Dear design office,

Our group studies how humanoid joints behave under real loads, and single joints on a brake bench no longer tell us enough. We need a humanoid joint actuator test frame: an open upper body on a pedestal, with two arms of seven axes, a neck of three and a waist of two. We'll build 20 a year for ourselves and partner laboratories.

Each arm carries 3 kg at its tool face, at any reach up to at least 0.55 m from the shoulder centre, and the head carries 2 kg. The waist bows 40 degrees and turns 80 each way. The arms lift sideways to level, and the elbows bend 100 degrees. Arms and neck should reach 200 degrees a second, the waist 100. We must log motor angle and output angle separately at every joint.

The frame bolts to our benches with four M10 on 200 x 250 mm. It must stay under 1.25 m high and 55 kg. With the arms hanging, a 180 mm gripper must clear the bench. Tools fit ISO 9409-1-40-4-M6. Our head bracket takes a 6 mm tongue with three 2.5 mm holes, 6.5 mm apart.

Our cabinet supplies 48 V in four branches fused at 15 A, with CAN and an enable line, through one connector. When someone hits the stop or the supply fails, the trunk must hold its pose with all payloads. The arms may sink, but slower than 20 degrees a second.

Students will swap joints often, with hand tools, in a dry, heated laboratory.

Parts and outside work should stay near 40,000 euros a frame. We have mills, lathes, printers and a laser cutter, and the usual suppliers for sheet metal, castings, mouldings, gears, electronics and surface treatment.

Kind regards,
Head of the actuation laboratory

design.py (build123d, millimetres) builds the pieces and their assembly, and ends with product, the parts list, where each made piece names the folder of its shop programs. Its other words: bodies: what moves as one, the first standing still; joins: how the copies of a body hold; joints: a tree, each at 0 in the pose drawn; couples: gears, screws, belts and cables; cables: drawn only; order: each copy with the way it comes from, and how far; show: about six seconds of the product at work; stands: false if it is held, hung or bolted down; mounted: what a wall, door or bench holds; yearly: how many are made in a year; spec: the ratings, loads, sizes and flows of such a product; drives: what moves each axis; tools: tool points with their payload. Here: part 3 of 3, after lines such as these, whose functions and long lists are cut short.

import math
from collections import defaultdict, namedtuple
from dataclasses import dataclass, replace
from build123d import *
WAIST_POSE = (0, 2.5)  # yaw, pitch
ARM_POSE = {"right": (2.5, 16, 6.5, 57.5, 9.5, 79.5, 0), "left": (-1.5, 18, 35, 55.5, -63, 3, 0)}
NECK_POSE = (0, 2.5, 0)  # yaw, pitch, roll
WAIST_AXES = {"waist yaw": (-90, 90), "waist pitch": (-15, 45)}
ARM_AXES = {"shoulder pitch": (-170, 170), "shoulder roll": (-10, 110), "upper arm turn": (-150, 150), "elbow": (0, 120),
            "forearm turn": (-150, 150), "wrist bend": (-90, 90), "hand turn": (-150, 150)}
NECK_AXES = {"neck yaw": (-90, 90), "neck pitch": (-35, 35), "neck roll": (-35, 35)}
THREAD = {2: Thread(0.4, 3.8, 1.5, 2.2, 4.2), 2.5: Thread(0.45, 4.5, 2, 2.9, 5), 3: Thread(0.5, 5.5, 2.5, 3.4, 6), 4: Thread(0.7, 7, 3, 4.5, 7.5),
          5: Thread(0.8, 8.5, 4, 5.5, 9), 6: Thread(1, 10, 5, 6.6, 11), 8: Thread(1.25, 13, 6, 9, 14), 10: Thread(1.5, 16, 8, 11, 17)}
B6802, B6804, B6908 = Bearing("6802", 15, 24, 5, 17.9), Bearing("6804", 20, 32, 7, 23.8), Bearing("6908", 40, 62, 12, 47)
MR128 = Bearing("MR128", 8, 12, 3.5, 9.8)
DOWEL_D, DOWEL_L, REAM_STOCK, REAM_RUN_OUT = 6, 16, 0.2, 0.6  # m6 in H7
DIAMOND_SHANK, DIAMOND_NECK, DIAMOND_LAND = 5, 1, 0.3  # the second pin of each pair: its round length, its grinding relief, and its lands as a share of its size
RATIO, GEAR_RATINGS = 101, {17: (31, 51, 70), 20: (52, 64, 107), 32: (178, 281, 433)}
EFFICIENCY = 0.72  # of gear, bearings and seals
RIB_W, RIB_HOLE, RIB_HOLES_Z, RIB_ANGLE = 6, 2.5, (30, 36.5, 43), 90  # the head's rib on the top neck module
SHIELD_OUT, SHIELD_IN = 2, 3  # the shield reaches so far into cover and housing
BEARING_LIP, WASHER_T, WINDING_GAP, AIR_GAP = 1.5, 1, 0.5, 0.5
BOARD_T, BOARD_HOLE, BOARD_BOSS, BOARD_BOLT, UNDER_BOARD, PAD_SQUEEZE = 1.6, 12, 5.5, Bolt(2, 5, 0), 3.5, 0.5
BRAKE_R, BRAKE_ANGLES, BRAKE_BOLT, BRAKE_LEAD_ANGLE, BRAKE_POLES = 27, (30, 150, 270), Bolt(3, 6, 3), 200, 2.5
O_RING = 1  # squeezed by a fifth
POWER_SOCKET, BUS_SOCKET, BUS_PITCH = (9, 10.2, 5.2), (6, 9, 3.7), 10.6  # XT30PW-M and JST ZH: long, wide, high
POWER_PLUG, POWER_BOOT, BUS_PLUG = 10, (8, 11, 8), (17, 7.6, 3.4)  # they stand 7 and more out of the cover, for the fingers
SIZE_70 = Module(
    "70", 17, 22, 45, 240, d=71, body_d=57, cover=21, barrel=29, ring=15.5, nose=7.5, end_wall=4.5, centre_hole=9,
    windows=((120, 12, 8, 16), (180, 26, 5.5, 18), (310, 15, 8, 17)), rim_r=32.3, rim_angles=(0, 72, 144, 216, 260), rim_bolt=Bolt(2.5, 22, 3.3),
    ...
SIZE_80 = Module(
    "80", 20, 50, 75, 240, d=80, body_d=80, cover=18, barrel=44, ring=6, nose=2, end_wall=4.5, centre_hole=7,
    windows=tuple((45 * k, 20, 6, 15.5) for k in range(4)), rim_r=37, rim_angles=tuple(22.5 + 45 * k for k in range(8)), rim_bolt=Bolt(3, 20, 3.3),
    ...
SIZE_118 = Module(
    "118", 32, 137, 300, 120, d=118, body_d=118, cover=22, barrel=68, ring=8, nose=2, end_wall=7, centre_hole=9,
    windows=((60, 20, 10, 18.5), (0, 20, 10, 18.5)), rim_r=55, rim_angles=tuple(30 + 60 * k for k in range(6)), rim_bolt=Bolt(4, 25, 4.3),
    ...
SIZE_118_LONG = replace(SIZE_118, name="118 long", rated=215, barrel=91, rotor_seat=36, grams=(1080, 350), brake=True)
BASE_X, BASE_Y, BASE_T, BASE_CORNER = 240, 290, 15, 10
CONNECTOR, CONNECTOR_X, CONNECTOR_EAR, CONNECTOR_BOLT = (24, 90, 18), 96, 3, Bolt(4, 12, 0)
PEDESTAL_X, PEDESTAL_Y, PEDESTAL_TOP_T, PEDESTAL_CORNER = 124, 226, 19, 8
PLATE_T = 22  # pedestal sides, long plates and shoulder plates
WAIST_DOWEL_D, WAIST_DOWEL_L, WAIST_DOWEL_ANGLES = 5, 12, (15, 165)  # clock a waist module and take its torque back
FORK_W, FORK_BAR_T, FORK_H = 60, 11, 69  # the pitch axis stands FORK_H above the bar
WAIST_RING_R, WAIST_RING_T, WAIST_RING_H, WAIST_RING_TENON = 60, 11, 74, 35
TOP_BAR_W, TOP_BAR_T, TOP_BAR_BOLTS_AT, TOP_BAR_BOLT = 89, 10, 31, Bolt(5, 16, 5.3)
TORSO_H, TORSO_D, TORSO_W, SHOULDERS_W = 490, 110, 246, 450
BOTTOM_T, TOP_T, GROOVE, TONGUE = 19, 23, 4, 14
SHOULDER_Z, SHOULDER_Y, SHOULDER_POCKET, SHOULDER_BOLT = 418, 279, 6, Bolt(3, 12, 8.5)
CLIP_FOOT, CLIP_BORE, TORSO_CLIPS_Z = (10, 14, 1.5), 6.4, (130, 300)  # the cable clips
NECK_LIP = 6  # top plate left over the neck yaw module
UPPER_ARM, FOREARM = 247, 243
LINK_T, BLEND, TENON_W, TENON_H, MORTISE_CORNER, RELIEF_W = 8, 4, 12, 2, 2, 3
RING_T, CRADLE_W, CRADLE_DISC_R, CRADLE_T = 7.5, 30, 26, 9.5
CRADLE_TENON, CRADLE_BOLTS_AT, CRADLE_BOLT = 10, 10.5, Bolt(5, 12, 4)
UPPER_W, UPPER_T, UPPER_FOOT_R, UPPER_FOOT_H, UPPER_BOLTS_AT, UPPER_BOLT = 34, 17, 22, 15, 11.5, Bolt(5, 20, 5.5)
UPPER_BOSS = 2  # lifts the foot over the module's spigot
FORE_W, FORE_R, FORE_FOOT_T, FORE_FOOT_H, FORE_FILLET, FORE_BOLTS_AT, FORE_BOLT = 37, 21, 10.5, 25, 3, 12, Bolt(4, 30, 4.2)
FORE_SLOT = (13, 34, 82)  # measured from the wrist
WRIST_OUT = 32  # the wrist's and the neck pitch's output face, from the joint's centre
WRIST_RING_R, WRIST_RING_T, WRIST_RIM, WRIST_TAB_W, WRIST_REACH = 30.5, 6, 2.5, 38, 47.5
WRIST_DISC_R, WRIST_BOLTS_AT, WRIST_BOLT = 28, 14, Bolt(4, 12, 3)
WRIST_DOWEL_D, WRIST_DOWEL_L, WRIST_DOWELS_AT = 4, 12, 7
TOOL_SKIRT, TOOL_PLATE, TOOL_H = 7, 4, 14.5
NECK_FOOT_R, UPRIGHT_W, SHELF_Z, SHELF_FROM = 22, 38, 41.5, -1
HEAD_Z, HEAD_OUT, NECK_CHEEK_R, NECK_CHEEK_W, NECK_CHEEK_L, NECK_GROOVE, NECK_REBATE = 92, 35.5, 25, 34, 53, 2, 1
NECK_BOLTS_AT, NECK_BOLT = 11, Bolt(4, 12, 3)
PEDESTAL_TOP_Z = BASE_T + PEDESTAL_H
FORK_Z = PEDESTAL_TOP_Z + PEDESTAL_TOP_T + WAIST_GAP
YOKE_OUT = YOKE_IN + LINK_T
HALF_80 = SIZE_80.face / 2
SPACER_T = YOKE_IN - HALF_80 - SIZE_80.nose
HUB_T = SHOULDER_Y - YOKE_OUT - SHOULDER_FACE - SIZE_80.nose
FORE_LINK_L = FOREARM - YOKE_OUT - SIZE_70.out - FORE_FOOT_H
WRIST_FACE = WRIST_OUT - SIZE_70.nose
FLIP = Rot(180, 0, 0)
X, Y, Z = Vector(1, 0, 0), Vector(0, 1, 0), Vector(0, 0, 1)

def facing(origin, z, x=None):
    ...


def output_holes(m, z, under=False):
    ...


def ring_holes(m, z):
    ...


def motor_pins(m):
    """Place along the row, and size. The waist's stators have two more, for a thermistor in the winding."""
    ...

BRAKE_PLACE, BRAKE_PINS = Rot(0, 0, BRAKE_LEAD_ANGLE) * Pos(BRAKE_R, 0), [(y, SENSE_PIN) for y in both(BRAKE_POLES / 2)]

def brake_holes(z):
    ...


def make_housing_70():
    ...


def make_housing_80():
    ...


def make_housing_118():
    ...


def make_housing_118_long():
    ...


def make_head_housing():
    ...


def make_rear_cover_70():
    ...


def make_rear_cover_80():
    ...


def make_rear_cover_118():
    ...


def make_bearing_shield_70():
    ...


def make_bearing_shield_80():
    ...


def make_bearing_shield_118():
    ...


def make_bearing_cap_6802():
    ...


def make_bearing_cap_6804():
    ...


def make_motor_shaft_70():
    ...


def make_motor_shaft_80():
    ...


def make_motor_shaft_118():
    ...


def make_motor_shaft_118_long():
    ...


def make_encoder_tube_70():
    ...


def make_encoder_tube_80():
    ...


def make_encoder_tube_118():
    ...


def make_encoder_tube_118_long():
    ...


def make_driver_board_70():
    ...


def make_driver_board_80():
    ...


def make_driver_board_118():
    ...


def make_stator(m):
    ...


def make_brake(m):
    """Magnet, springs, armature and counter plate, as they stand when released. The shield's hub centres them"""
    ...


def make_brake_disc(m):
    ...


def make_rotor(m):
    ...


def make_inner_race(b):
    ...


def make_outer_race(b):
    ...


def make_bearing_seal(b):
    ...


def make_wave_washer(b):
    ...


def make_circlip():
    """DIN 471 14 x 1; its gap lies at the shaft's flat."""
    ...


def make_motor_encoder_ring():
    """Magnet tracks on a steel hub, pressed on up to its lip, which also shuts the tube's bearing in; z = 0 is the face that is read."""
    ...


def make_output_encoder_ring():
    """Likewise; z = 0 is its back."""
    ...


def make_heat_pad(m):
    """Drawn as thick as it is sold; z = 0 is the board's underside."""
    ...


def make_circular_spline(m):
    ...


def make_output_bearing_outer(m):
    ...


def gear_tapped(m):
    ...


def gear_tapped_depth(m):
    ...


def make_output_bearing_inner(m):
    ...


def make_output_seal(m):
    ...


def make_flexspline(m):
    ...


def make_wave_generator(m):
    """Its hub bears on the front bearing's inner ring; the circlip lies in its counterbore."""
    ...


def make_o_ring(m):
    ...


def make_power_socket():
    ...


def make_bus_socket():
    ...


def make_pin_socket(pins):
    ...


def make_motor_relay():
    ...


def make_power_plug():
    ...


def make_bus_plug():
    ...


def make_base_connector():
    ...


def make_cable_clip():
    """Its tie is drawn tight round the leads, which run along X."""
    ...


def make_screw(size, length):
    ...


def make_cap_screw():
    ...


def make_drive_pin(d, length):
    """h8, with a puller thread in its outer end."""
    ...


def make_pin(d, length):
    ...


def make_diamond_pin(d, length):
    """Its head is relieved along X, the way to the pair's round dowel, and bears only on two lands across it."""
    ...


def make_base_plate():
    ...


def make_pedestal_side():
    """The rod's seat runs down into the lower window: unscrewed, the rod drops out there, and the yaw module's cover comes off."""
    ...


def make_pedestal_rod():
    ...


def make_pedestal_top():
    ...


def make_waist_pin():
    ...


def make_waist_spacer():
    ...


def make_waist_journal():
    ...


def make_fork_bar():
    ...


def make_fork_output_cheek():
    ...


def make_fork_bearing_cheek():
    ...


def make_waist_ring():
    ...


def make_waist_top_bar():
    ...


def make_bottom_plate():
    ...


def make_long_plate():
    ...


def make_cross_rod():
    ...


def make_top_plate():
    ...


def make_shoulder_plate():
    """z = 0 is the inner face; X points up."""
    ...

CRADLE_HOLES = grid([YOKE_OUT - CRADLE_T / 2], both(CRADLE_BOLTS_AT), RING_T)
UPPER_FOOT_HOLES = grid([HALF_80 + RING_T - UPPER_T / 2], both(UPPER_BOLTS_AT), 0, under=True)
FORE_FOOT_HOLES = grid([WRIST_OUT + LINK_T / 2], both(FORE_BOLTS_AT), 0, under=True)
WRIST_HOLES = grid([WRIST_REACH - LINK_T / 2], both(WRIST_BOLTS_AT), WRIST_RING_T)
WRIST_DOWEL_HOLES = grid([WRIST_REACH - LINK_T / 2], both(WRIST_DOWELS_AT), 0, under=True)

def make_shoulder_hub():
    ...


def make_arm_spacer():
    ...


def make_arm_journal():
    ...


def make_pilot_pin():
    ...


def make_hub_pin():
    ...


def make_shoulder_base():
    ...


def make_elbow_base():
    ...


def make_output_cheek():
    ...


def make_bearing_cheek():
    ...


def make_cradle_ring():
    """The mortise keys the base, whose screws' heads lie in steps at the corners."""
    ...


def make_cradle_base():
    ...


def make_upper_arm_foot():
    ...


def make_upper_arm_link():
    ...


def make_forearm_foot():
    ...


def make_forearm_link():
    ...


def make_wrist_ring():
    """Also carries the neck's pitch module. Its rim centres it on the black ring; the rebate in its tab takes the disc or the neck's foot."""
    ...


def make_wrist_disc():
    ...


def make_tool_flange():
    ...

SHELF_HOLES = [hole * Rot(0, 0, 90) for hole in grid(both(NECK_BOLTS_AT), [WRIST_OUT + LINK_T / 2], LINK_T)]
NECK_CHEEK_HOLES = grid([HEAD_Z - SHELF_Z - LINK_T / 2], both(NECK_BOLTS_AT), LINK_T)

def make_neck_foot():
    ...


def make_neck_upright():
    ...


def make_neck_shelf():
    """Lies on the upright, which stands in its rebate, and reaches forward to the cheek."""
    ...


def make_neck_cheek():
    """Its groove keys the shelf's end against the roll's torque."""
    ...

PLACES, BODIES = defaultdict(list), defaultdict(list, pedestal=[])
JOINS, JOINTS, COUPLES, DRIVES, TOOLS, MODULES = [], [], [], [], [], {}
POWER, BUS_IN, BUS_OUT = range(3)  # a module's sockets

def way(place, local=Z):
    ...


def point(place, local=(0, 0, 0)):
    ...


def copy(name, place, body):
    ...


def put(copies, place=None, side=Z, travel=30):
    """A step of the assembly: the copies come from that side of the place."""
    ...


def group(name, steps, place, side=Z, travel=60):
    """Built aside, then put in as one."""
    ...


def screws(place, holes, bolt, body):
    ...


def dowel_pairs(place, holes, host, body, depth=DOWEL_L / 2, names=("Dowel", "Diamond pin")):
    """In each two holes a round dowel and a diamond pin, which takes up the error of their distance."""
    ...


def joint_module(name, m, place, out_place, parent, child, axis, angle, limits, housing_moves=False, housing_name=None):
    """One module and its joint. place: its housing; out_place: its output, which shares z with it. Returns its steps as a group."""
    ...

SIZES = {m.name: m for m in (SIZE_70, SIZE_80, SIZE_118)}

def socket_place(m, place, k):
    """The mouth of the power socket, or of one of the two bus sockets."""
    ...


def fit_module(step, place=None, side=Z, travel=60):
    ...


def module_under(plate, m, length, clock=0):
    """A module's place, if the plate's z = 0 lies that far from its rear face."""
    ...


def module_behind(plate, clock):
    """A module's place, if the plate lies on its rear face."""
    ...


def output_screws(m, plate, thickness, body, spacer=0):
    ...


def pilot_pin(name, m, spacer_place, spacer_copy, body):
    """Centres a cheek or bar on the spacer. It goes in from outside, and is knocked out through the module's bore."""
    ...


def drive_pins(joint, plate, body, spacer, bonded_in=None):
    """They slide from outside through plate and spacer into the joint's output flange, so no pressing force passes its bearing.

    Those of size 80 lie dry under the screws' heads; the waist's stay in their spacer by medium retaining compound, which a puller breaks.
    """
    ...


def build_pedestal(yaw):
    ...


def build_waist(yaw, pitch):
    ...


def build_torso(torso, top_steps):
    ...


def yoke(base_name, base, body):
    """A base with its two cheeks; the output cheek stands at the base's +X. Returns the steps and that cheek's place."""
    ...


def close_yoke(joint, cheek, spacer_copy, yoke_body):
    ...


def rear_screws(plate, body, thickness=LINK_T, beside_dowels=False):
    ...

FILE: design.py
def wrist_ring(ring, body):
    """The ring with its two dowels, onto the module that is there."""
    m, ring_copy = SIZE_70, copy("Wrist ring", ring, body)
    pins = dowel_pairs(ring, WRIST_DOWEL_HOLES, ring_copy, body, WRIST_DOWEL_L / 2, ("Wrist dowel", "Wrist diamond pin"))
    return [*group(ring_copy + " with dowels", [put(ring_copy), *pins], ring, Z, 20), screws(ring, ring_holes(m, WRIST_RING_T), m.ring_bolt, body)]


# Which way the windows of each module look, in steps of its hole pattern.
ARM_CLOCKS = {"right": (157.5, 247.5, 337.5, 292.5, 67.5, 300, 292.5), "left": (202.5, 247.5, 202.5, 22.5, 112.5, 120, 22.5)}
NECK_CLOCKS = (60, 60)
FRAMES = {}

def build_arm(side, torso):
    """Returns the steps that go with the top plate, and those of the arm itself. The arm's own y points inward."""
    big, small, pose, clock = SIZE_80, SIZE_70, ARM_POSE[side], ARM_CLOCKS[side]
    forward = 1 if side == "right" else -1
    root = torso * Pos(0, 0, SHOULDER_Z) * Rot(0, 0, 0 if side == "right" else 180)
    shoulder = root * Rot(0, -forward * pose[0], 0) * Pos(0, -SHOULDER_Y, 0)
    cradle = shoulder * Rot(-pose[1], 0, 0)
    upper = cradle * Rot(0, 0, pose[2])
    elbow = upper * Pos(0, 0, -UPPER_ARM) * Rot(0, -forward * pose[3], 0)
    fore = elbow * Rot(0, 0, pose[4])
    wrist = fore * Pos(0, 0, -FOREARM) * Rot(0, -forward * pose[5], 0)
    hand = wrist * Rot(0, 0, pose[6])
    links = ["torso", *(f"{side} {name}" for name in ("shoulder", "cradle", "upper arm", "elbow yoke", "forearm", "wrist", "flange"))]
    FRAMES.update(zip(links[1:], (shoulder, cradle, upper, elbow, fore, wrist, hand)))
    axes = (way(root, -forward * Y), way(shoulder, -X), way(cradle), way(upper, -forward * Y), way(elbow), way(fore, -forward * Y), way(wrist))

    def module(k, m, place, out_place, housing_moves=False):
        name, limits = list(ARM_AXES.items())[k]
        return joint_module(f"{side} {name}", m, place, out_place, links[k], links[k + 1], axes[k], pose[k], limits, housing_moves)

    # shoulder pitch, in its plate
    plate = root * facing((0, PLATE_T - SHOULDERS_W / 2, 0), -Y, Z)
    base = shoulder * facing((0, YOKE_OUT, 0), -Y, X)
    hub_at = base * Pos(0, 0, -HUB_T)
    unit = module(0, big, module_under(plate, big, big.face - SHOULDER_POCKET, clock[0]), module_under(hub_at, big, big.out))
    top_steps = group(side + " shoulder plate", [put(copy("Shoulder plate", plate, "torso")), *fit_module(unit, plate, -Z, 15),
                                                 screws(plate, ring_holes(big, PLATE_T), SHOULDER_BOLT, "torso")], torso, -Z, 15)
    hub = copy("Shoulder hub", hub_at, links[1])
    yoke_steps, cheek = yoke("Shoulder base", base, links[1])
    steps = [put(hub, base), *group(side + " shoulder yoke", yoke_steps, base), pilot_pin("Hub pin", big, hub_at, hub, links[1]),
             drive_pins(side + " shoulder pitch", base, links[1], HUB_T), output_screws(big, base, LINK_T, links[1], HUB_T)]

    # cradle: shoulder roll between two rings, upper arm turn under its base
    rings = [cradle * facing((s * HALF_80, 0, 0), s * X, -Z) for s in (1, -1)]
    place, spacer_at = module_under(rings[0], big, big.face, clock[1]), cheek * Pos(0, 0, -SPACER_T)
    floor, foot = cradle * Pos(0, 0, -YOKE_OUT), upper * facing((0, 0, -YOKE_OUT - big.out - UPPER_BOSS), -Z, Y)
    roll, spacer_copy = module(1, big, place, module_under(spacer_at, big, big.out), True), copy("Arm spacer", spacer_at, links[1])
    turner = module(2, big, module_behind(floor, clock[2]), module_under(foot, big, big.out + UPPER_BOSS))
    ring_steps = lambda ring: [put(copy("Cradle ring", ring, links[2]), ring, Z, 15), screws(ring, CRADLE_HOLES, CRADLE_BOLT, links[2])]
    ring_screws = lambda ring: screws(ring, ring_holes(big, RING_T), big.ring_bolt, links[2])
    cradle_steps = [*fit_module(turner), put(copy("Cradle base", floor, links[2]), floor, Z, 10), rear_screws(floor, links[2], CRADLE_T), *ring_steps(rings[0]),
                    *fit_module(roll, rings[0], -Z, 10), ring_screws(rings[0]), *ring_steps(rings[1]), ring_screws(rings[1]), put(spacer_copy, rings[0], Z, 10)]
    steps += [*group(side + " cradle", cradle_steps, base, Z, 90), *close_yoke(side + " shoulder roll", cheek, spacer_copy, links[1])]

    # upper arm and elbow
    link = upper * facing((0, HALF_80, -UPPER_ARM), Y, Z)
    base = elbow * facing((0, 0, -YOKE_OUT), Z, Y)
    yoke_steps, cheek = yoke("Elbow base", base, links[4])
    place, spacer_at = module_under(link, big, big.face, clock[3]), cheek * Pos(0, 0, -SPACER_T)
    unit, spacer_copy = module(3, big, place, module_under(spacer_at, big, big.out)), copy("Arm spacer", spacer_at, links[4])
    steps += [*group(side + " upper arm", [put(copy("Upper arm link", link, links[3])), put(copy("Upper arm foot", foot, links[3]), upper, Z, 10),
                                           screws(foot, UPPER_FOOT_HOLES, UPPER_BOLT, links[3])], foot, Z, 15),
              drive_pins(side + " upper arm turn", foot, links[3], UPPER_BOSS), output_screws(big, foot, LINK_T, links[3], UPPER_BOSS),
              *fit_module(unit, link, -Z, 30), screws(link, ring_holes(big, RING_T), big.ring_bolt, links[3]), put(spacer_copy, link, Z, 15)]
    foot = fore * facing((0, 0, -YOKE_OUT - small.out), -Z, Y)
    turner = module(4, small, module_behind(base, clock[4]), module_under(foot, small, small.out))
    steps += [*group(side + " elbow yoke", [*yoke_steps, *fit_module(turner, base, -Z, 10), rear_screws(base, links[4])], base, -Z, 90),
              *close_yoke(side + " elbow", cheek, spacer_copy, links[4])]

    # forearm and wrist
    link = fore * facing((0, WRIST_OUT, -FOREARM), Y, Z)
    steps += [*group(side + " forearm", [put(copy("Forearm link", link, links[5])), put(copy("Forearm foot", foot, links[5]), fore, Z, 10),
                                         screws(foot, FORE_FOOT_HOLES, FORE_BOLT, links[5])], foot, Z, 15), output_screws(small, foot, FORE_FOOT_T, links[5])]
    ring, disc = wrist * facing((0, WRIST_FACE, 0), Y, -Z), wrist * facing((0, 0, -WRIST_REACH), Z, Y)
    flange = hand * Pos(0, 0, -WRIST_REACH - small.out) * FLIP
    bend = module(5, small, module_under(ring, small, small.face, clock[5]), module_under(link, small, small.out), True)
    turner = module(6, small, module_behind(disc, clock[6]), module_under(flange, small, small.out))
    flange_copy = copy("Tool flange", flange, links[7])
    TOOLS.append({"on": flange_copy, "at": point(flange, (0, 0, TOOL_H)), "payload_kg": 3})
    hand_steps = [*fit_module(turner), put(copy("Wrist disc", disc, links[6]), disc, Z, 10), rear_screws(disc, links[6], beside_dowels=True),
                  put(flange_copy, flange, Z, 15), output_screws(small, flange, TOOL_H, links[7])]
    wrist_steps = [*fit_module(bend), *wrist_ring(ring, links[6]), *group(side + " hand", hand_steps, ring, -Z, 20), screws(ring, WRIST_HOLES, WRIST_BOLT, links[6])]
    return top_steps, steps + [*group(side + " wrist", wrist_steps, link, -Z, 20), output_screws(small, link, LINK_T, links[5])]


def build_neck(torso):
    m, names, links = SIZE_70, list(NECK_AXES), ("torso", "neck foot", "neck bracket", "head")
    top = torso * Pos(0, 0, TORSO_H - TOP_T)
    yaw = torso * Pos(0, 0, TORSO_H - NECK_LIP + m.nose) * Rot(0, 0, NECK_POSE[0])
    pitch = yaw * Pos(0, 0, WRIST_REACH) * Rot(0, NECK_POSE[1], 0)
    foot, ring = yaw * Rot(0, 0, 90), yaw * facing((0, WRIST_FACE, WRIST_REACH), Y, -Z)
    upright, shelf, cheek = pitch * facing((0, WRIST_OUT, 0), Y, Z), pitch * Pos(0, 0, SHELF_Z), pitch * facing((HEAD_OUT, 0, HEAD_Z), X, -Z)
    head = module_under(cheek, m, m.out, 180 - RIB_ANGLE + NECK_POSE[2])
    FRAMES.update(zip(links[1:], (yaw, pitch, pitch * Pos(0, 0, HEAD_Z) * Rot(NECK_POSE[2], 0, 0))))
    places = (module_under(top, m, m.face - TOP_T + NECK_LIP, NECK_CLOCKS[0]), module_under(ring, m, m.face, NECK_CLOCKS[1]), head)
    units = [joint_module(names[k], m, places[k], module_under(plate, m, m.out), links[k], links[k + 1], axis, NECK_POSE[k], NECK_AXES[names[k]], k == 2, "Head housing" if k == 2 else None)
             for k, (plate, axis) in enumerate(((foot, way(torso)), (upright, way(yaw, Y)), (cheek, way(pitch, X))))]
    TOOLS.append({"on": "Head housing-1", "at": point(head, (0, m.rim_r, RIB_HOLES_Z[1])), "payload_kg": 2})
    pitch_steps = [*fit_module(units[1]), *wrist_ring(ring, links[1])]
    head_steps = [*fit_module(units[2]), put(copy("Neck cheek", cheek, links[2]), cheek, Z, 10), output_screws(m, cheek, LINK_T, links[2])]
    return ([*fit_module(units[0], top, -Z, 35), screws(top, ring_holes(m, TOP_T), m.ring_bolt, "torso")],
            [put(copy("Neck foot", foot, links[1]), foot, Z, 10), output_screws(m, foot, LINK_T, links[1]),
             *group("neck pitch", pitch_steps, ring, Z, 20), screws(ring, WRIST_HOLES, WRIST_BOLT, links[1]),
             put(copy("Neck upright", upright, links[2]), upright, Z, 10), output_screws(m, upright, LINK_T, links[2]),
             put(copy("Neck shelf", shelf, links[2]), shelf, Z, 10), screws(shelf, SHELF_HOLES, NECK_BOLT, links[2]),
             *group("head", head_steps, cheek, Z, 20), screws(cheek, NECK_CHEEK_HOLES, NECK_BOLT, links[2])])


YAW = Pos(0, 0, FORK_Z) * Rot(0, 0, WAIST_POSE[0])
PITCH = YAW * Pos(0, 0, FORK_BAR_T + FORK_H) * Rot(0, WAIST_POSE[1], 0)
TORSO = PITCH * Pos(0, 0, WAIST_RING_H + TOP_BAR_T)
FRAMES.update(pedestal=Pos(), waist=YAW, torso=TORSO)
ORDER = build_pedestal(YAW) + build_waist(YAW, PITCH)
LIMBS = [build_neck(TORSO), build_arm("right", TORSO), build_arm("left", TORSO)]
ORDER += build_torso(TORSO, [step for with_top, _ in LIMBS for step in with_top]) + [step for _, own in LIMBS for step in own]

# ================================================================ cables
# Supply: 48 V from the test cabinet, which is left out, through the base connector, in four branches: waist, neck and either arm. The cabinet
#   precharges them, clamps braking energy at 55 V, and has a slow 15 A fuse for each; its controller keeps a branch to 15 A, and 30 A for 2 s.
#   A branch is a red and a black lead of 1.5 mm2 in silicone that goes on from plug to plug (XT30, 15 A, 30 A peak).
# Drivers: each module's board makes its own 5 V (0.6 A) and 3.3 V, and feeds its motor through the stator's terminal pins (crest at peak torque
#   7.5 A in size 70, 12.5 A in size 80, 25 A in size 118). It reads each phase's current both ways, trips on a short circuit, reads both encoder
#   rings, and watches the heat of its bridge and, in the waist, of the winding.
# Bus: one thin four-core cable a branch goes from board to board with CAN high, CAN low, the 24 V enable line and its return. None of them
#   is joined to a board's ground; a TVS array behind the sockets clamps the CAN pair to it beyond 24 V. The cabinet and the last plug each end the CAN pair with 120 ohms.
# Stop: the cabinet's two-channel stop button has all axes braked by their motors, and half a second later its safety relay drops the enable line
#   and the contactor of all four branches. Without enable or without supply every bridge is off, and
#   - the waist pitch's spring brake (48 V, 0.5 A, from its board) holds 2.2 x 101 = 222 N m, and the gear's friction adds to it;
#   - a relay on each board of sizes 70 and 80 shorts its motor: a level arm with 3 kg sinks at about 11 degrees a second, until it hangs;
#   - the waist yaw bears no weight; wrists and neck (5 N m at most) sag against their shorted motors and the friction of their gears. There are no fans.
POWER_D, BUS_D, BRANCH_PITCH = 3, 1.8, 20
BUNDLE = {"red": (1.55, -0.6), "black": (-1.55, -0.6), "bus": (0, 1.4)}  # the three leads run tied together, so far from their middle
BRANCHES = [[f"right {axis}" for axis in ARM_AXES], list(NECK_AXES), [f"left {axis}" for axis in ARM_AXES], list(WAIST_AXES)]
Clip = namedtuple("Clip", "body place")


def clip(host, body, at, normal, along):
    """A clip on that face of the host, in the body's frame; the leads pass it along its X."""
    place = FRAMES[body] * facing(at, normal, along)
    JOINS.append([copy("Cable clip", place, body), host, "glue"])
    ORDER.append(put(BODIES[body][-1], place, Z, 5))
    return Clip(body, place * Pos(0, 0, CLIP_FOOT[2] + CLIP_BORE / 2))


def over_the_waist(branch):
    """From the base connector to the back, and in a loop between two clips past both waist joints, outside the fork's sweep."""
    y = (branch - 1) * BRANCH_PITCH
    return [("pedestal", (-3, y, 79), (-66, y, 152)), clip("Pedestal top-1", "pedestal", (-PEDESTAL_X / 2, y, PEDESTAL_TOP_Z + PEDESTAL_TOP_T / 2), -X, Z),
            ("pedestal", (-100, y, 296), (-175, y, 322), (-173, y, 382)), clip("Bottom plate-1", "torso", (-TORSO_D / 2, y, BOTTOM_T / 2), -X, Z)]


def arm_clips(side):
    """Up a long plate's rear edge, over the shoulder, and on the forearm's link."""
    (k, sign), back = (1, -1) if side == "right" else (2, 1), -TORSO_D / 2
    return (*(clip(f"Long plate-{k}", "torso", (back, sign * (TORSO_W - PLATE_T) / 2, z), -X, Z) for z in TORSO_CLIPS_Z),
            clip("Top plate-1", "torso", (back, sign * (SHOULDERS_W - PLATE_T) / 2, TORSO_H - TOP_T / 2), -X, sign * Y),
            clip(f"Forearm link-{k}", f"{side} forearm", (0, WRIST_OUT + LINK_T, (FORE_SLOT[2] + FORE_LINK_L) / 2 - FOREARM), Y, -Z))


def neck_clips():
    """Up the right long plate's inner face, and round the top plate's rear edge."""
    return (*(clip("Long plate-1", "torso", (CLIP_FOOT[1] - TORSO_D / 2, PLATE_T - TORSO_W / 2, z), Y, Z) for z in TORSO_CLIPS_Z),
            clip("Top plate-1", "torso", (-TORSO_D / 2, 0, TORSO_H - TOP_T / 2), -X, Z))


RIGHT, NECK, LEFT = arm_clips("right"), neck_clips(), arm_clips("left")
FRONT_CLIP = clip("Pedestal top-1", "pedestal", (PEDESTAL_X / 2, 0, PEDESTAL_TOP_Z + PEDESTAL_TOP_T / 2), X, Z)
# The way to each module from the one before: clips, and points in the frame of the nearest body.
# Each loop is a tenth longer, at least, than its taut way round the links at the worst corner of its joints' ranges.
CABLE_WAYS = {
    "right shoulder pitch": [*over_the_waist(0), *RIGHT[:2], ("torso", (-62, -122, 324), (-51, -134, 339))],
    "right shoulder roll": [("torso", (-61, -178, 365), (-65, -180, 444)), RIGHT[2], ("torso", (-69, -253, 476), (-86, -288, 472), (-109, -353, 463)),
                            ("right cradle", (-57, -111, 3))],
    "right upper arm turn": [("right cradle", (21, -83, -7), (55, -82, -17), (79, -63, -29), (87, -31, -46))],
    "right elbow": [("right cradle", (94, -10, -102), (66, -49, -138), (12, -69, -141)), ("right upper arm", (-46, -50, -157))],
    "right forearm turn": [("right upper arm", (-75, -51, -239), (-62, -69, -276), (-40, -73, -295)), ("right elbow yoke", (-56, -67, -21))],
    "right wrist bend": [("right elbow yoke", (-93, -40, -84), (-109, 6, -101), (-87, 45, -106)), ("right forearm", (-31, 69, -115)), RIGHT[3],
                         ("right forearm", (-6, 61, -218), (-10, 56, -258)), ("right wrist", (-72, 25, -1))],
    "right hand turn": [("right wrist", (-54, -51, -61), (-10, -60, -93), (29, -57, -103), (83, -31, -92))],
    "neck yaw": [*over_the_waist(1), ("torso", (-73, -21, 52), (-53, -63, 91)), *NECK[:2], ("torso", (-49, -81, 333), (-62, -62, 372))],
    "neck pitch": [("torso", (-92, -47, 427), (-116, -2, 441)), NECK[2], ("torso", (-66, -5, 512), (-70, -18, 544)), ("neck foot", (-69, -46, 102), (-18, -59, 140))],
    "neck roll": [("neck foot", (44, -51, 128), (46, -65, 151), (32, -75, 174)), ("head", (-2, -70, 45))],
    "left shoulder pitch": [*over_the_waist(2), *LEFT[:2], ("torso", (-62, 117, 323), (-58, 128, 344))],
    "left shoulder roll": [("torso", (-95, 167, 400), (-76, 180, 457)), LEFT[2], ("torso", (-68, 260, 472), (-85, 317, 455), (-71, 379, 448)),
                           ("left cradle", (7, -119, 0))],
    "left upper arm turn": [("left cradle", (-65, -77, -24), (-94, -38, -41), (-97, -8, -49), (-82, 20, -55))],
    "left elbow": [("left cradle", (-75, 85, -100), (-54, 115, -145), (-10, 110, -168)), ("left upper arm", (69, 38, -177))],
    "left forearm turn": [("left upper arm", (18, -23, -146), (-29, -9, -139), (-59, -1, -156)), ("left elbow yoke", (-93, 0, -27))],
    "left wrist bend": [("left elbow yoke", (-78, -2, -109), (-12, 32, -98), (21, 39, -101)), ("left forearm", (-9, 54, -124)), LEFT[3],
                        ("left forearm", (33, 71, -208), (64, 60, -232)), ("left wrist", (83, 18, 4))],
    "left hand turn": [("left wrist", (89, -55, -16), (92, -75, -38), (72, -82, -55), (48, -73, -61))],
    "waist yaw": [("pedestal", (61, 41, 41), (60, 42, 71), (83, 38, 120))],
    "waist pitch": [("pedestal", (96, 18, 188), (73, 4, 226)), FRONT_CLIP, ("pedestal", (75, 11, 294)), ("waist", (106, 42, 100)), ("torso", (107, -21, -27))],
}


def plug_end(name, lead, leaving):
    """Where a lead enters the boot of a module's plug, or leaves it for the next module; x points out of the boot."""
    unit = MODULES[name]
    if lead == "bus":
        return unit.body, socket_place(unit.size, unit.place, BUS_OUT if leaving else BUS_IN) * Pos(BUS_PLUG[0], 0, BUS_SOCKET[2] / 2)
    aside = BUNDLE[lead][0]
    return unit.body, socket_place(unit.size, unit.place, POWER) * Pos(POWER_PLUG + POWER_BOOT[0], aside, POWER_SOCKET[2] / 2 + abs(aside) * (1 if leaving else -1))


def connector_end(branch, lead):
    return "pedestal", Pos(CONNECTOR_X - CONNECTOR[0] / 2, (branch - 1) * BRANCH_PITCH, BASE_T + CONNECTOR[2] / 2) * Rot(0, 0, 180) * Pos(0, *BUNDLE[lead])


def run(start, ways, end, lead):
    """One lead of a bundle."""
    stops = []
    for body, *points in ways:
        stops += [(body, p.position, [way(p, X)]) if isinstance(p, Location) else (body, (FRAMES[body] * Pos(p)).position, []) for p in points]
    places = [start[1].position, *(p for _, p, _ in stops), end[1].position]
    side, through, (aside, above) = Vector(way(start[1], Y)), [[start[0], point(start[1]), way(start[1], X)]], BUNDLE[lead]
    for (body, p, heading), before, after in zip(stops, places, places[2:]):
        along = Vector(heading[0]) if heading else (after - before).normalized()
        side = (side - along * side.dot(along)).normalized()
        through.append([body, point(Pos(p + side * aside + along.cross(side) * above)), *heading])
    return {"d": BUS_D if lead == "bus" else POWER_D, "finish": {"red": "#d8281e plastic", "black": "black plastic", "bus": "grey plastic"}[lead],
            "through": through + [[end[0], point(end[1]), way(end[1], -X)]]}


CABLES = [run(plug_end(branch[n - 1], lead, True) if n else connector_end(k, lead), CABLE_WAYS[name], plug_end(name, lead, False), lead)
          for k, branch in enumerate(BRANCHES) for n, name in enumerate(branch) for lead in BUNDLE]


def copies(name, piece):
    return [place * piece for place in PLACES[name]]


if __name__ == "__main__":
    assembly = Compound(children=[
        *copies("Base plate", make_base_plate()),  # Base plate
        *copies("Pedestal top", make_pedestal_top()),  # Pedestal top
        *copies("Housing 118", make_housing_118()),  # Housing 118
        *copies("Stator 118", make_stator(SIZE_118)),  # Stator 118
        *copies("Motor shaft 118", make_motor_shaft_118()),  # Motor shaft 118
        *copies("Rotor 118", make_rotor(SIZE_118)),  # Rotor 118
        *copies("Inner ring 6804", make_inner_race(B6804)),  # Inner ring 6804
        *copies("Outer ring 6804", make_outer_race(B6804)),  # Outer ring 6804
        *copies("Wave washer 6804", make_wave_washer(B6804)),  # Wave washer 6804
        *copies("Bearing shield 118", make_bearing_shield_118()),  # Bearing shield 118
        *copies("Bearing cap 6804", make_bearing_cap_6804()),  # Bearing cap 6804
        *copies("Circlip", make_circlip()),  # Circlip
        *copies("Inner ring MR128", make_inner_race(MR128)),  # Inner ring MR128
        *copies("Outer ring MR128", make_outer_race(MR128)),  # Outer ring MR128
        *copies("Motor encoder ring", make_motor_encoder_ring()),  # Motor encoder ring
        *copies("Output encoder ring", make_output_encoder_ring()),  # Output encoder ring
        *copies("Wave generator 118", make_wave_generator(SIZE_118)),  # Wave generator 118
        *copies("Flexspline 118", make_flexspline(SIZE_118)),  # Flexspline 118
        *copies("Output bearing inner 118", make_output_bearing_inner(SIZE_118)),  # Output bearing inner 118
        *copies("Circular spline 118", make_circular_spline(SIZE_118)),  # Circular spline 118
        *copies("Output bearing outer 118", make_output_bearing_outer(SIZE_118)),  # Output bearing outer 118
        *copies("Output seal 118", make_output_seal(SIZE_118)),  # Output seal 118
        *copies("O-ring 118", make_o_ring(SIZE_118)),  # O-ring 118
        *copies("Encoder tube 118", make_encoder_tube_118()),  # Encoder tube 118
        *copies("Rear cover 118", make_rear_cover_118()),  # Rear cover 118
        *copies("Driver board 118", make_driver_board_118()),  # Driver board 118
        *copies("Heat pad 118", make_heat_pad(SIZE_118)),  # Heat pad 118
        *copies("Motor socket 118", make_pin_socket(motor_pins(SIZE_118))),  # Motor socket 118
        *copies("Brake socket", make_pin_socket(BRAKE_PINS)),  # Brake socket
        *copies("Power socket", make_power_socket()),  # Power socket
        *copies("Power plug", make_power_plug()),  # Power plug
        *copies("Bus socket", make_bus_socket()),  # Bus socket
        *copies("Bus plug", make_bus_plug()),  # Bus plug
        *copies("Dowel", make_pin(DOWEL_D, DOWEL_L)),  # Dowel
        *copies("Diamond pin", make_diamond_pin(DOWEL_D, DOWEL_L)),  # Diamond pin
        *copies("Waist dowel", make_pin(WAIST_DOWEL_D, WAIST_DOWEL_L)),  # Waist dowel
        *copies("Pedestal side", make_pedestal_side()),  # Pedestal side
        *copies("Pedestal rod", make_pedestal_rod()),  # Pedestal rod
        *copies("Base connector", make_base_connector()),  # Base connector
        *copies("Waist spacer", make_waist_spacer()),  # Waist spacer
        *copies("Fork bearing cheek", make_fork_bearing_cheek()),  # Fork bearing cheek
        *copies("Inner ring 6908", make_inner_race(B6908)),  # Inner ring 6908
        *copies("Outer ring 6908", make_outer_race(B6908)),  # Outer ring 6908
        *copies("Seal 6908", make_bearing_seal(B6908)),  # Seal 6908
        *copies("Fork bar", make_fork_bar()),  # Fork bar
        *copies("Fork output cheek", make_fork_output_cheek()),  # Fork output cheek
        *copies("Housing 118 long", make_housing_118_long()),  # Housing 118 long
        *copies("Stator 118 long", make_stator(SIZE_118_LONG)),  # Stator 118 long
        *copies("Motor shaft 118 long", make_motor_shaft_118_long()),  # Motor shaft 118 long
        *copies("Rotor 118 long", make_rotor(SIZE_118_LONG)),  # Rotor 118 long
        *copies("Brake", make_brake(SIZE_118_LONG)),  # Brake
        *copies("Brake disc", make_brake_disc(SIZE_118_LONG)),  # Brake disc
        *copies("Encoder tube 118 long", make_encoder_tube_118_long()),  # Encoder tube 118 long
        *copies("Bus end plug", make_bus_plug()),  # Bus end plug
        *copies("Waist ring", make_waist_ring()),  # Waist ring
        *copies("Waist top bar", make_waist_top_bar()),  # Waist top bar
        *copies("Waist pin", make_waist_pin()),  # Waist pin
        *copies("Drive pin 6x30", make_drive_pin(6, 30)),  # Drive pin 6x30
        *copies("Waist journal", make_waist_journal()),  # Waist journal
        *copies("Housing 70", make_housing_70()),  # Housing 70
        *copies("Stator 70", make_stator(SIZE_70)),  # Stator 70
        *copies("Motor shaft 70", make_motor_shaft_70()),  # Motor shaft 70
        *copies("Rotor 70", make_rotor(SIZE_70)),  # Rotor 70
        *copies("Inner ring 6802", make_inner_race(B6802)),  # Inner ring 6802
        *copies("Outer ring 6802", make_outer_race(B6802)),  # Outer ring 6802
        *copies("Wave washer 6802", make_wave_washer(B6802)),  # Wave washer 6802
        *copies("Bearing shield 70", make_bearing_shield_70()),  # Bearing shield 70
        *copies("Bearing cap 6802", make_bearing_cap_6802()),  # Bearing cap 6802
        *copies("Wave generator 70", make_wave_generator(SIZE_70)),  # Wave generator 70
        *copies("Flexspline 70", make_flexspline(SIZE_70)),  # Flexspline 70
        *copies("Output bearing inner 70", make_output_bearing_inner(SIZE_70)),  # Output bearing inner 70
        *copies("Circular spline 70", make_circular_spline(SIZE_70)),  # Circular spline 70
        *copies("Output bearing outer 70", make_output_bearing_outer(SIZE_70)),  # Output bearing outer 70
        *copies("Output seal 70", make_output_seal(SIZE_70)),  # Output seal 70
        *copies("O-ring 70", make_o_ring(SIZE_70)),  # O-ring 70
        *copies("Encoder tube 70", make_encoder_tube_70()),  # Encoder tube 70
        *copies("Rear cover 70", make_rear_cover_70()),  # Rear cover 70
        *copies("Driver board 70", make_driver_board_70()),  # Driver board 70
        *copies("Motor socket", make_pin_socket(motor_pins(SIZE_70))),  # Motor socket
        *copies("Motor relay", make_motor_relay()),  # Motor relay
        *copies("Head housing", make_head_housing()),  # Head housing
        *copies("Wrist ring", make_wrist_ring()),  # Wrist ring
        *copies("Wrist dowel", make_pin(WRIST_DOWEL_D, WRIST_DOWEL_L)),  # Wrist dowel
        *copies("Wrist diamond pin", make_diamond_pin(WRIST_DOWEL_D, WRIST_DOWEL_L)),  # Wrist diamond pin
        *copies("Neck cheek", make_neck_cheek()),  # Neck cheek
        *copies("Neck foot", make_neck_foot()),  # Neck foot
        *copies("Neck upright", make_neck_upright()),  # Neck upright
        *copies("Neck shelf", make_neck_shelf()),  # Neck shelf
        *copies("Housing 80", make_housing_80()),  # Housing 80
        *copies("Stator 80", make_stator(SIZE_80)),  # Stator 80
        *copies("Motor shaft 80", make_motor_shaft_80()),  # Motor shaft 80
        *copies("Rotor 80", make_rotor(SIZE_80)),  # Rotor 80
        *copies("Bearing shield 80", make_bearing_shield_80()),  # Bearing shield 80
        *copies("Wave generator 80", make_wave_generator(SIZE_80)),  # Wave generator 80
        *copies("Flexspline 80", make_flexspline(SIZE_80)),  # Flexspline 80
        *copies("Output bearing inner 80", make_output_bearing_inner(SIZE_80)),  # Output bearing inner 80
        *copies("Circular spline 80", make_circular_spline(SIZE_80)),  # Circular spline 80
        *copies("Output bearing outer 80", make_output_bearing_outer(SIZE_80)),  # Output bearing outer 80
        *copies("Output seal 80", make_output_seal(SIZE_80)),  # Output seal 80
        *copies("O-ring 80", make_o_ring(SIZE_80)),  # O-ring 80
        *copies("Encoder tube 80", make_encoder_tube_80()),  # Encoder tube 80
        *copies("Rear cover 80", make_rear_cover_80()),  # Rear cover 80
        *copies("Driver board 80", make_driver_board_80()),  # Driver board 80
        *copies("Heat pad 80", make_heat_pad(SIZE_80)),  # Heat pad 80
        *copies("Shoulder plate", make_shoulder_plate()),  # Shoulder plate
        *copies("Shoulder hub", make_shoulder_hub()),  # Shoulder hub
        *copies("Bearing cheek", make_bearing_cheek()),  # Bearing cheek
        *copies("Shoulder base", make_shoulder_base()),  # Shoulder base
        *copies("Output cheek", make_output_cheek()),  # Output cheek
        *copies("Hub pin", make_hub_pin()),  # Hub pin
        *copies("Drive pin 4x28", make_drive_pin(4, 28)),  # Drive pin 4x28
        *copies("Arm spacer", make_arm_spacer()),  # Arm spacer
        *copies("Cradle base", make_cradle_base()),  # Cradle base
        *copies("Cradle ring", make_cradle_ring()),  # Cradle ring
        *copies("Pilot pin", make_pilot_pin()),  # Pilot pin
        *copies("Drive pin 4x16", make_drive_pin(4, 16)),  # Drive pin 4x16
        *copies("Arm journal", make_arm_journal()),  # Arm journal
        *copies("Elbow base", make_elbow_base()),  # Elbow base
        *copies("Upper arm link", make_upper_arm_link()),  # Upper arm link
        *copies("Upper arm foot", make_upper_arm_foot()),  # Upper arm foot
        *copies("Drive pin 4x12", make_drive_pin(4, 12)),  # Drive pin 4x12
        *copies("Forearm link", make_forearm_link()),  # Forearm link
        *copies("Forearm foot", make_forearm_foot()),  # Forearm foot
        *copies("Tool flange", make_tool_flange()),  # Tool flange
        *copies("Wrist disc", make_wrist_disc()),  # Wrist disc
        *copies("Bottom plate", make_bottom_plate()),  # Bottom plate
        *copies("Long plate", make_long_plate()),  # Long plate
        *copies("Cross rod", make_cross_rod()),  # Cross rod
        *copies("Top plate", make_top_plate()),  # Top plate
        *copies("Cable clip", make_cable_clip()),  # Cable clip
        *copies("Countersunk screw M2x5", make_cap_screw()),  # Countersunk screw M2x5
        *copies("Screw M2x5", make_screw(2, 5)),  # Screw M2x5
        *copies("Screw M2.5x8", make_screw(2.5, 8)),  # Screw M2.5x8
        *copies("Screw M2.5x16", make_screw(2.5, 16)),  # Screw M2.5x16
        *copies("Screw M2.5x22", make_screw(2.5, 22)),  # Screw M2.5x22
        *copies("Screw M3x6", make_screw(3, 6)),  # Screw M3x6
        *copies("Screw M3x8", make_screw(3, 8)),  # Screw M3x8
        *copies("Screw M3x10", make_screw(3, 10)),  # Screw M3x10
        *copies("Screw M3x12", make_screw(3, 12)),  # Screw M3x12
        *copies("Screw M3x20", make_screw(3, 20)),  # Screw M3x20
        *copies("Screw M4x12", make_screw(4, 12)),  # Screw M4x12
        *copies("Screw M4x14", make_screw(4, 14)),  # Screw M4x14
        *copies("Screw M4x18", make_screw(4, 18)),  # Screw M4x18
        *copies("Screw M4x25", make_screw(4, 25)),  # Screw M4x25
        *copies("Screw M4x30", make_screw(4, 30)),  # Screw M4x30
        *copies("Screw M5x12", make_screw(5, 12)),  # Screw M5x12
        *copies("Screw M5x16", make_screw(5, 16)),  # Screw M5x16
        *copies("Screw M5x20", make_screw(5, 20)),  # Screw M5x20
        *copies("Screw M5x25", make_screw(5, 25)),  # Screw M5x25
        *copies("Screw M5x30", make_screw(5, 30)),  # Screw M5x30
        *copies("Screw M6x20", make_screw(6, 20)),  # Screw M6x20
        *copies("Screw M6x25", make_screw(6, 25)),  # Screw M6x25
        *copies("Screw M8x20", make_screw(8, 20)),  # Screw M8x20
        *copies("Screw M8x25", make_screw(8, 25)),  # Screw M8x25
        *copies("Screw M10x25", make_screw(10, 25)),  # Screw M10x25
    ])


def made(names, finish, material="aluminium 6061-T6"):
    return {name: {"folder": name.lower().replace(" ", "_"), "material": material, "finish": finish} for name in names}


def of_sizes(name, long_too=False):
    return [f"{name} {size}" for size in (*SIZES, *[SIZE_118_LONG.name] * long_too)]


def tapped(holes, size, depth):
    return [{"male": False, "d": size, "pitch": THREAD[size].pitch, "from": point(h), "to": point(h, (0, 0, -depth))} for h in holes]

def gear_unit(m):
    """The pieces of one bought reducer."""
    name = (f"strain wave reducer size {m.gear_size}, {RATIO}:1, cup type unit with crossed roller output bearing and lip seal, "
            + "{} N m at 2000 rpm, {} average, {} repeated peak".format(*GEAR_RATINGS[m.gear_size]))
    piece = lambda k, finish, **more: {"bought": name, "grams": m.grams[k], "finish": finish, "material": "alloy steel 42CrMo4", **more}
    return {f"Circular spline {m.name}": piece(2, "steel"), f"Flexspline {m.name}": piece(3, "steel"), f"Wave generator {m.name}": piece(4, "steel"),
            f"Output bearing outer {m.name}": piece(5, "blackened steel" if m is SIZE_70 else "steel", threads=tapped(gear_tapped(m), m.ring_bolt.size, gear_tapped_depth(m))),
            f"Output bearing inner {m.name}": piece(6, "steel", threads=tapped(output_holes(m, m.out), m.out_size, m.out_depth)),
            f"Output seal {m.name}": piece(7, "black rubber", material="rubber NBR"),
            f"O-ring {m.name}": {"bought": f"ORING {m.gear_d - 1.5:g}x{O_RING}", "material": "rubber NBR", "finish": "black rubber"}}


def motor(m):
    name = f"frameless servo motor {m.stator_d} x {m.core_to - m.core_from:g}, three phases on terminal pins, 48 V, {m.rated / RATIO / EFFICIENCY:.1f} N m rated, {m.peak / RATIO / EFFICIENCY:.1f} N m peak"
    return {f"Stator {m.name}": {"bought": name, "grams": m.grams[0], "finish": "copper"}, f"Rotor {m.name}": {"bought": name, "grams": m.grams[1], "finish": "steel"}}


FORK_BEARING = "deep groove ball bearing 6908-2RS, 40 x 62 x 12"
BRAKE = "spring-applied power-off brake 70 x 18 with friction disc, 2.2 N m, released by 48 V 0.5 A and held at half of that"
GREY, RED, OLIVE, SILVER = "#74767f anodised aluminium", "#c4161f anodised aluminium", "#55523c anodised aluminium", "#a9abae anodised aluminium"
PIECES = {
    **made(["Base plate", "Pedestal side", "Pedestal top", "Fork output cheek", "Fork bearing cheek", "Waist ring", "Waist top bar", "Waist spacer"], OLIVE),
    **made(["Bottom plate", "Long plate", "Top plate", "Shoulder plate", "Wrist ring", "Wrist disc", "Neck foot", "Neck upright", "Neck shelf", "Neck cheek", *of_sizes("Rear cover")], GREY),
    # At the drives' peak torque the arms' thin necks, and the fork bar at its counterbores, see up to 260 MPa.
    **made(["Fork bar"], OLIVE, "aluminium 7075-T6"),
    **made(["Shoulder hub", "Shoulder base", "Output cheek", "Bearing cheek", "Arm spacer", "Cradle ring", "Cradle base", "Upper arm foot", "Upper arm link", "Elbow base",
            "Forearm foot", "Forearm link", "Arm journal", "Waist journal"], GREY, "aluminium 7075-T6"),
    **made(["Tool flange"], SILVER),
    **made(["Cross rod", "Pedestal rod", "Waist pin", "Pilot pin", "Hub pin"], "stainless steel", "stainless steel 303"),
    **made([*of_sizes("Housing", True), "Head housing"], RED),
    **made([*of_sizes("Bearing shield"), *of_sizes("Encoder tube", True)], "aluminium"),
    **made(of_sizes("Motor shaft", True), "steel", "alloy steel 42CrMo4"),
    **made([f"Bearing cap {b.name}" for b in (B6802, B6804)], "stainless steel", "stainless steel 304"),
    **made(of_sizes("Driver board"), "black plastic", "FR4"),
    **{name: piece for m in SIZES.values() for name, piece in gear_unit(m).items()},
    **{name: piece for m in (*SIZES.values(), SIZE_118_LONG) for name, piece in motor(m).items()},
    **{f"{ring} ring {b.name}": {"bought": f"BEARING {b.name}"} for b in (B6802, B6804) for ring in ("Inner", "Outer")},
    **{f"{ring} ring {B6908.name}": {"bought": FORK_BEARING, "grams": grams, "finish": "steel"} for ring, grams in (("Inner", 40), ("Outer", 70))},
    "Seal 6908": {"bought": FORK_BEARING, "grams": 2, "material": "rubber NBR", "finish": "black rubber"},
    **{f"{ring} ring {MR128.name}": {"bought": "sealed ball bearing MR128-2RS, 8 x 12 x 3.5", "grams": 0.5, "finish": "steel"} for ring in ("Inner", "Outer")},
    **{f"Wave washer {b.name}": {"bought": f"wave spring washer for bearing {b.name}, 1.6 free, {WASHER_T} fitted", "grams": 0.4, "material": "spring steel", "finish": "steel"} for b in (B6802, B6804)},
    "Circlip": {"bought": "circlip DIN 471 14 x 1", "grams": 0.6, "material": "spring steel", "finish": "blackened steel", "flexible": True},
    "Brake": {"bought": BRAKE, "grams": 320, "finish": "steel", "threads": tapped(brake_holes(SIZE_118.cover + SHIELD_IN), BRAKE_BOLT.size, 2 * BRAKE_BOLT.size)},
    "Brake disc": {"bought": BRAKE, "grams": 15, "finish": "steel"},
    "Motor encoder ring": {"bought": "nonius encoder ring, axial tracks of 32 and 31 pole pairs, 29 across, on a steel hub with a ground bore of 14", "grams": 8, "finish": "black plastic"},
    "Output encoder ring": {"bought": "nonius encoder ring, axial tracks of 32 and 31 pole pairs, 29 across, on a steel hub with a ground bore of 8", "grams": 7, "finish": "black plastic"},
    **{f"Heat pad {m.name}": {"bought": "self-adhesive thermal gap pad {} x {} x {:g}, 5 W/m K".format(*m.heat_pad, UNDER_BOARD + PAD_SQUEEZE), "grams": grams, "material": "silicone",
                              "finish": "grey rubber"} for m, grams in ((SIZE_80, 2), (SIZE_118, 4.5))},
    "Motor socket": {"bought": "board socket for 3 pins of 1.5, pitch 4.5, 25 A", "grams": 0.8, "finish": "black plastic"},
    "Motor socket 118": {"bought": "board socket for 3 pins of 1.5, pitch 7, 25 A, and 2 signal pins", "grams": 1, "finish": "black plastic"},
    "Brake socket": {"bought": "board socket for 2 pins of 0.6, 3 A", "grams": 0.2, "finish": "black plastic"},
    "Motor relay": {"bought": "surface-mounted relay 10 x 6 x 5.7, two changeover contacts, 5 A, 5 V coil", "grams": 0.8, "finish": "black plastic"},
    "Power socket": {"bought": "XT30PW-M board socket, 15 A, 30 A peak", "grams": 1.5, "finish": "#c9a43a plastic"},
    "Power plug": {"bought": "XT30 cable plug with a moulded boot that splices and grips two pairs of 1.5 mm2, 15 A, 30 A peak", "grams": 3, "finish": "black plastic"},
    "Bus socket": {"bought": "JST ZH board socket S4B-ZR-SM4A, 4 poles, friction lock", "grams": 0.3, "finish": "white plastic"},
    "Bus plug": {"bought": "JST ZH cable plug, 4 poles, with a moulded boot that grips the cable", "grams": 0.6, "finish": "white plastic"},
    "Bus end plug": {"bought": "JST ZH cable plug, 4 poles, with 120 ohms across the CAN pair in its boot", "grams": 0.6, "finish": "white plastic"},
    "Base connector": {"bought": "modular power and signal connector, 4 pairs of 48 V 25 A and 16 signal contacts", "grams": 60, "finish": "black plastic"},
    "Cable clip": {"bought": "cable tie mount 14 x 10 for bonding, with its tie", "grams": 0.4, "material": "PA6", "finish": "black plastic"},
    "Dowel": {"bought": f"ISO2338 {DOWEL_D}x{DOWEL_L}"},
    "Waist dowel": {"bought": f"ISO2338 {WAIST_DOWEL_D}x{WAIST_DOWEL_L}"},
    "Wrist dowel": {"bought": f"ISO2338 {WRIST_DOWEL_D}x{WRIST_DOWEL_L}"},
    **{name: {"bought": f"hardened straight diamond locating pin {d} x {length}, press-fit shank p6, {DIAMOND_SHANK} long", "grams": grams, "finish": "steel"}
       for name, d, length, grams in (("Diamond pin", DOWEL_D, DOWEL_L, 2.8), ("Wrist diamond pin", WRIST_DOWEL_D, WRIST_DOWEL_L, 1))},
    **{f"Drive pin 4x{length}": {"bought": f"hardened pull dowel 4 h8 x {length}, thread M2", "grams": grams, "finish": "steel"} for length, grams in ((12, 1.1), (16, 1.5), (28, 2.6))},
    "Drive pin 6x30": {"bought": "hardened pull dowel 6 h8 x 30, thread M4", "grams": 6, "finish": "steel"},
    "Countersunk screw M2x5": {"bought": "ISO10642 M2x5", "finish": "blackened steel"},
    **{name: {"bought": name.replace("Screw", "ISO4762"), "finish": "blackened steel"} for name in PLACES if name.startswith("Screw")},
}


def arms(right, left):
    return {f"{side} {axis}": to - now for side, pose in (("right", right), ("left", left)) for axis, to, now in zip(ARM_AXES, pose, ARM_POSE[side])}


def trunk(*angles):
    return {axis: to - now for axis, to, now in zip([*WAIST_AXES, *NECK_AXES], angles, WAIST_POSE + NECK_POSE)}


product = {
    "name": "Humanoid joint actuator test frame",
    "yearly": 20,
    "pieces": PIECES,
    "bodies": dict(BODIES),
    "joins": JOINS,
    "joints": JOINTS,
    "couples": COUPLES,
    "drives": DRIVES,
    "tools": TOOLS,
    "cables": CABLES,
    "order": ORDER,
    "show": [
        {"move": {**trunk(0, 22, 0, 25, 0), **arms((65, 12, 0, 30, 70, 20, 90), (65, 12, 0, 30, -70, 20, -90))}, "seconds": 1.6},
        {"move": {**trunk(-40, 0, -50, -15, 20), **arms((20, 85, -75, 100, 0, -35, -80), (35, 45, 40, 85, 30, 55, 70))}, "seconds": 1.8},
        {"move": {**trunk(35, -6, 45, 10, -20), **arms((20, 85, -75, 40, -50, 45, 30), (115, 25, 10, 45, -40, -40, -30))}, "seconds": 1.8},
        {"move": {**trunk(*WAIST_POSE, *NECK_POSE), **arms(ARM_POSE["right"], ARM_POSE["left"])}, "seconds": 1.6},
    ],
    "stands": False,
    "mounted": ["Base plate-1"],
    "spec": {"grams": 48000, "volts": 48},
}
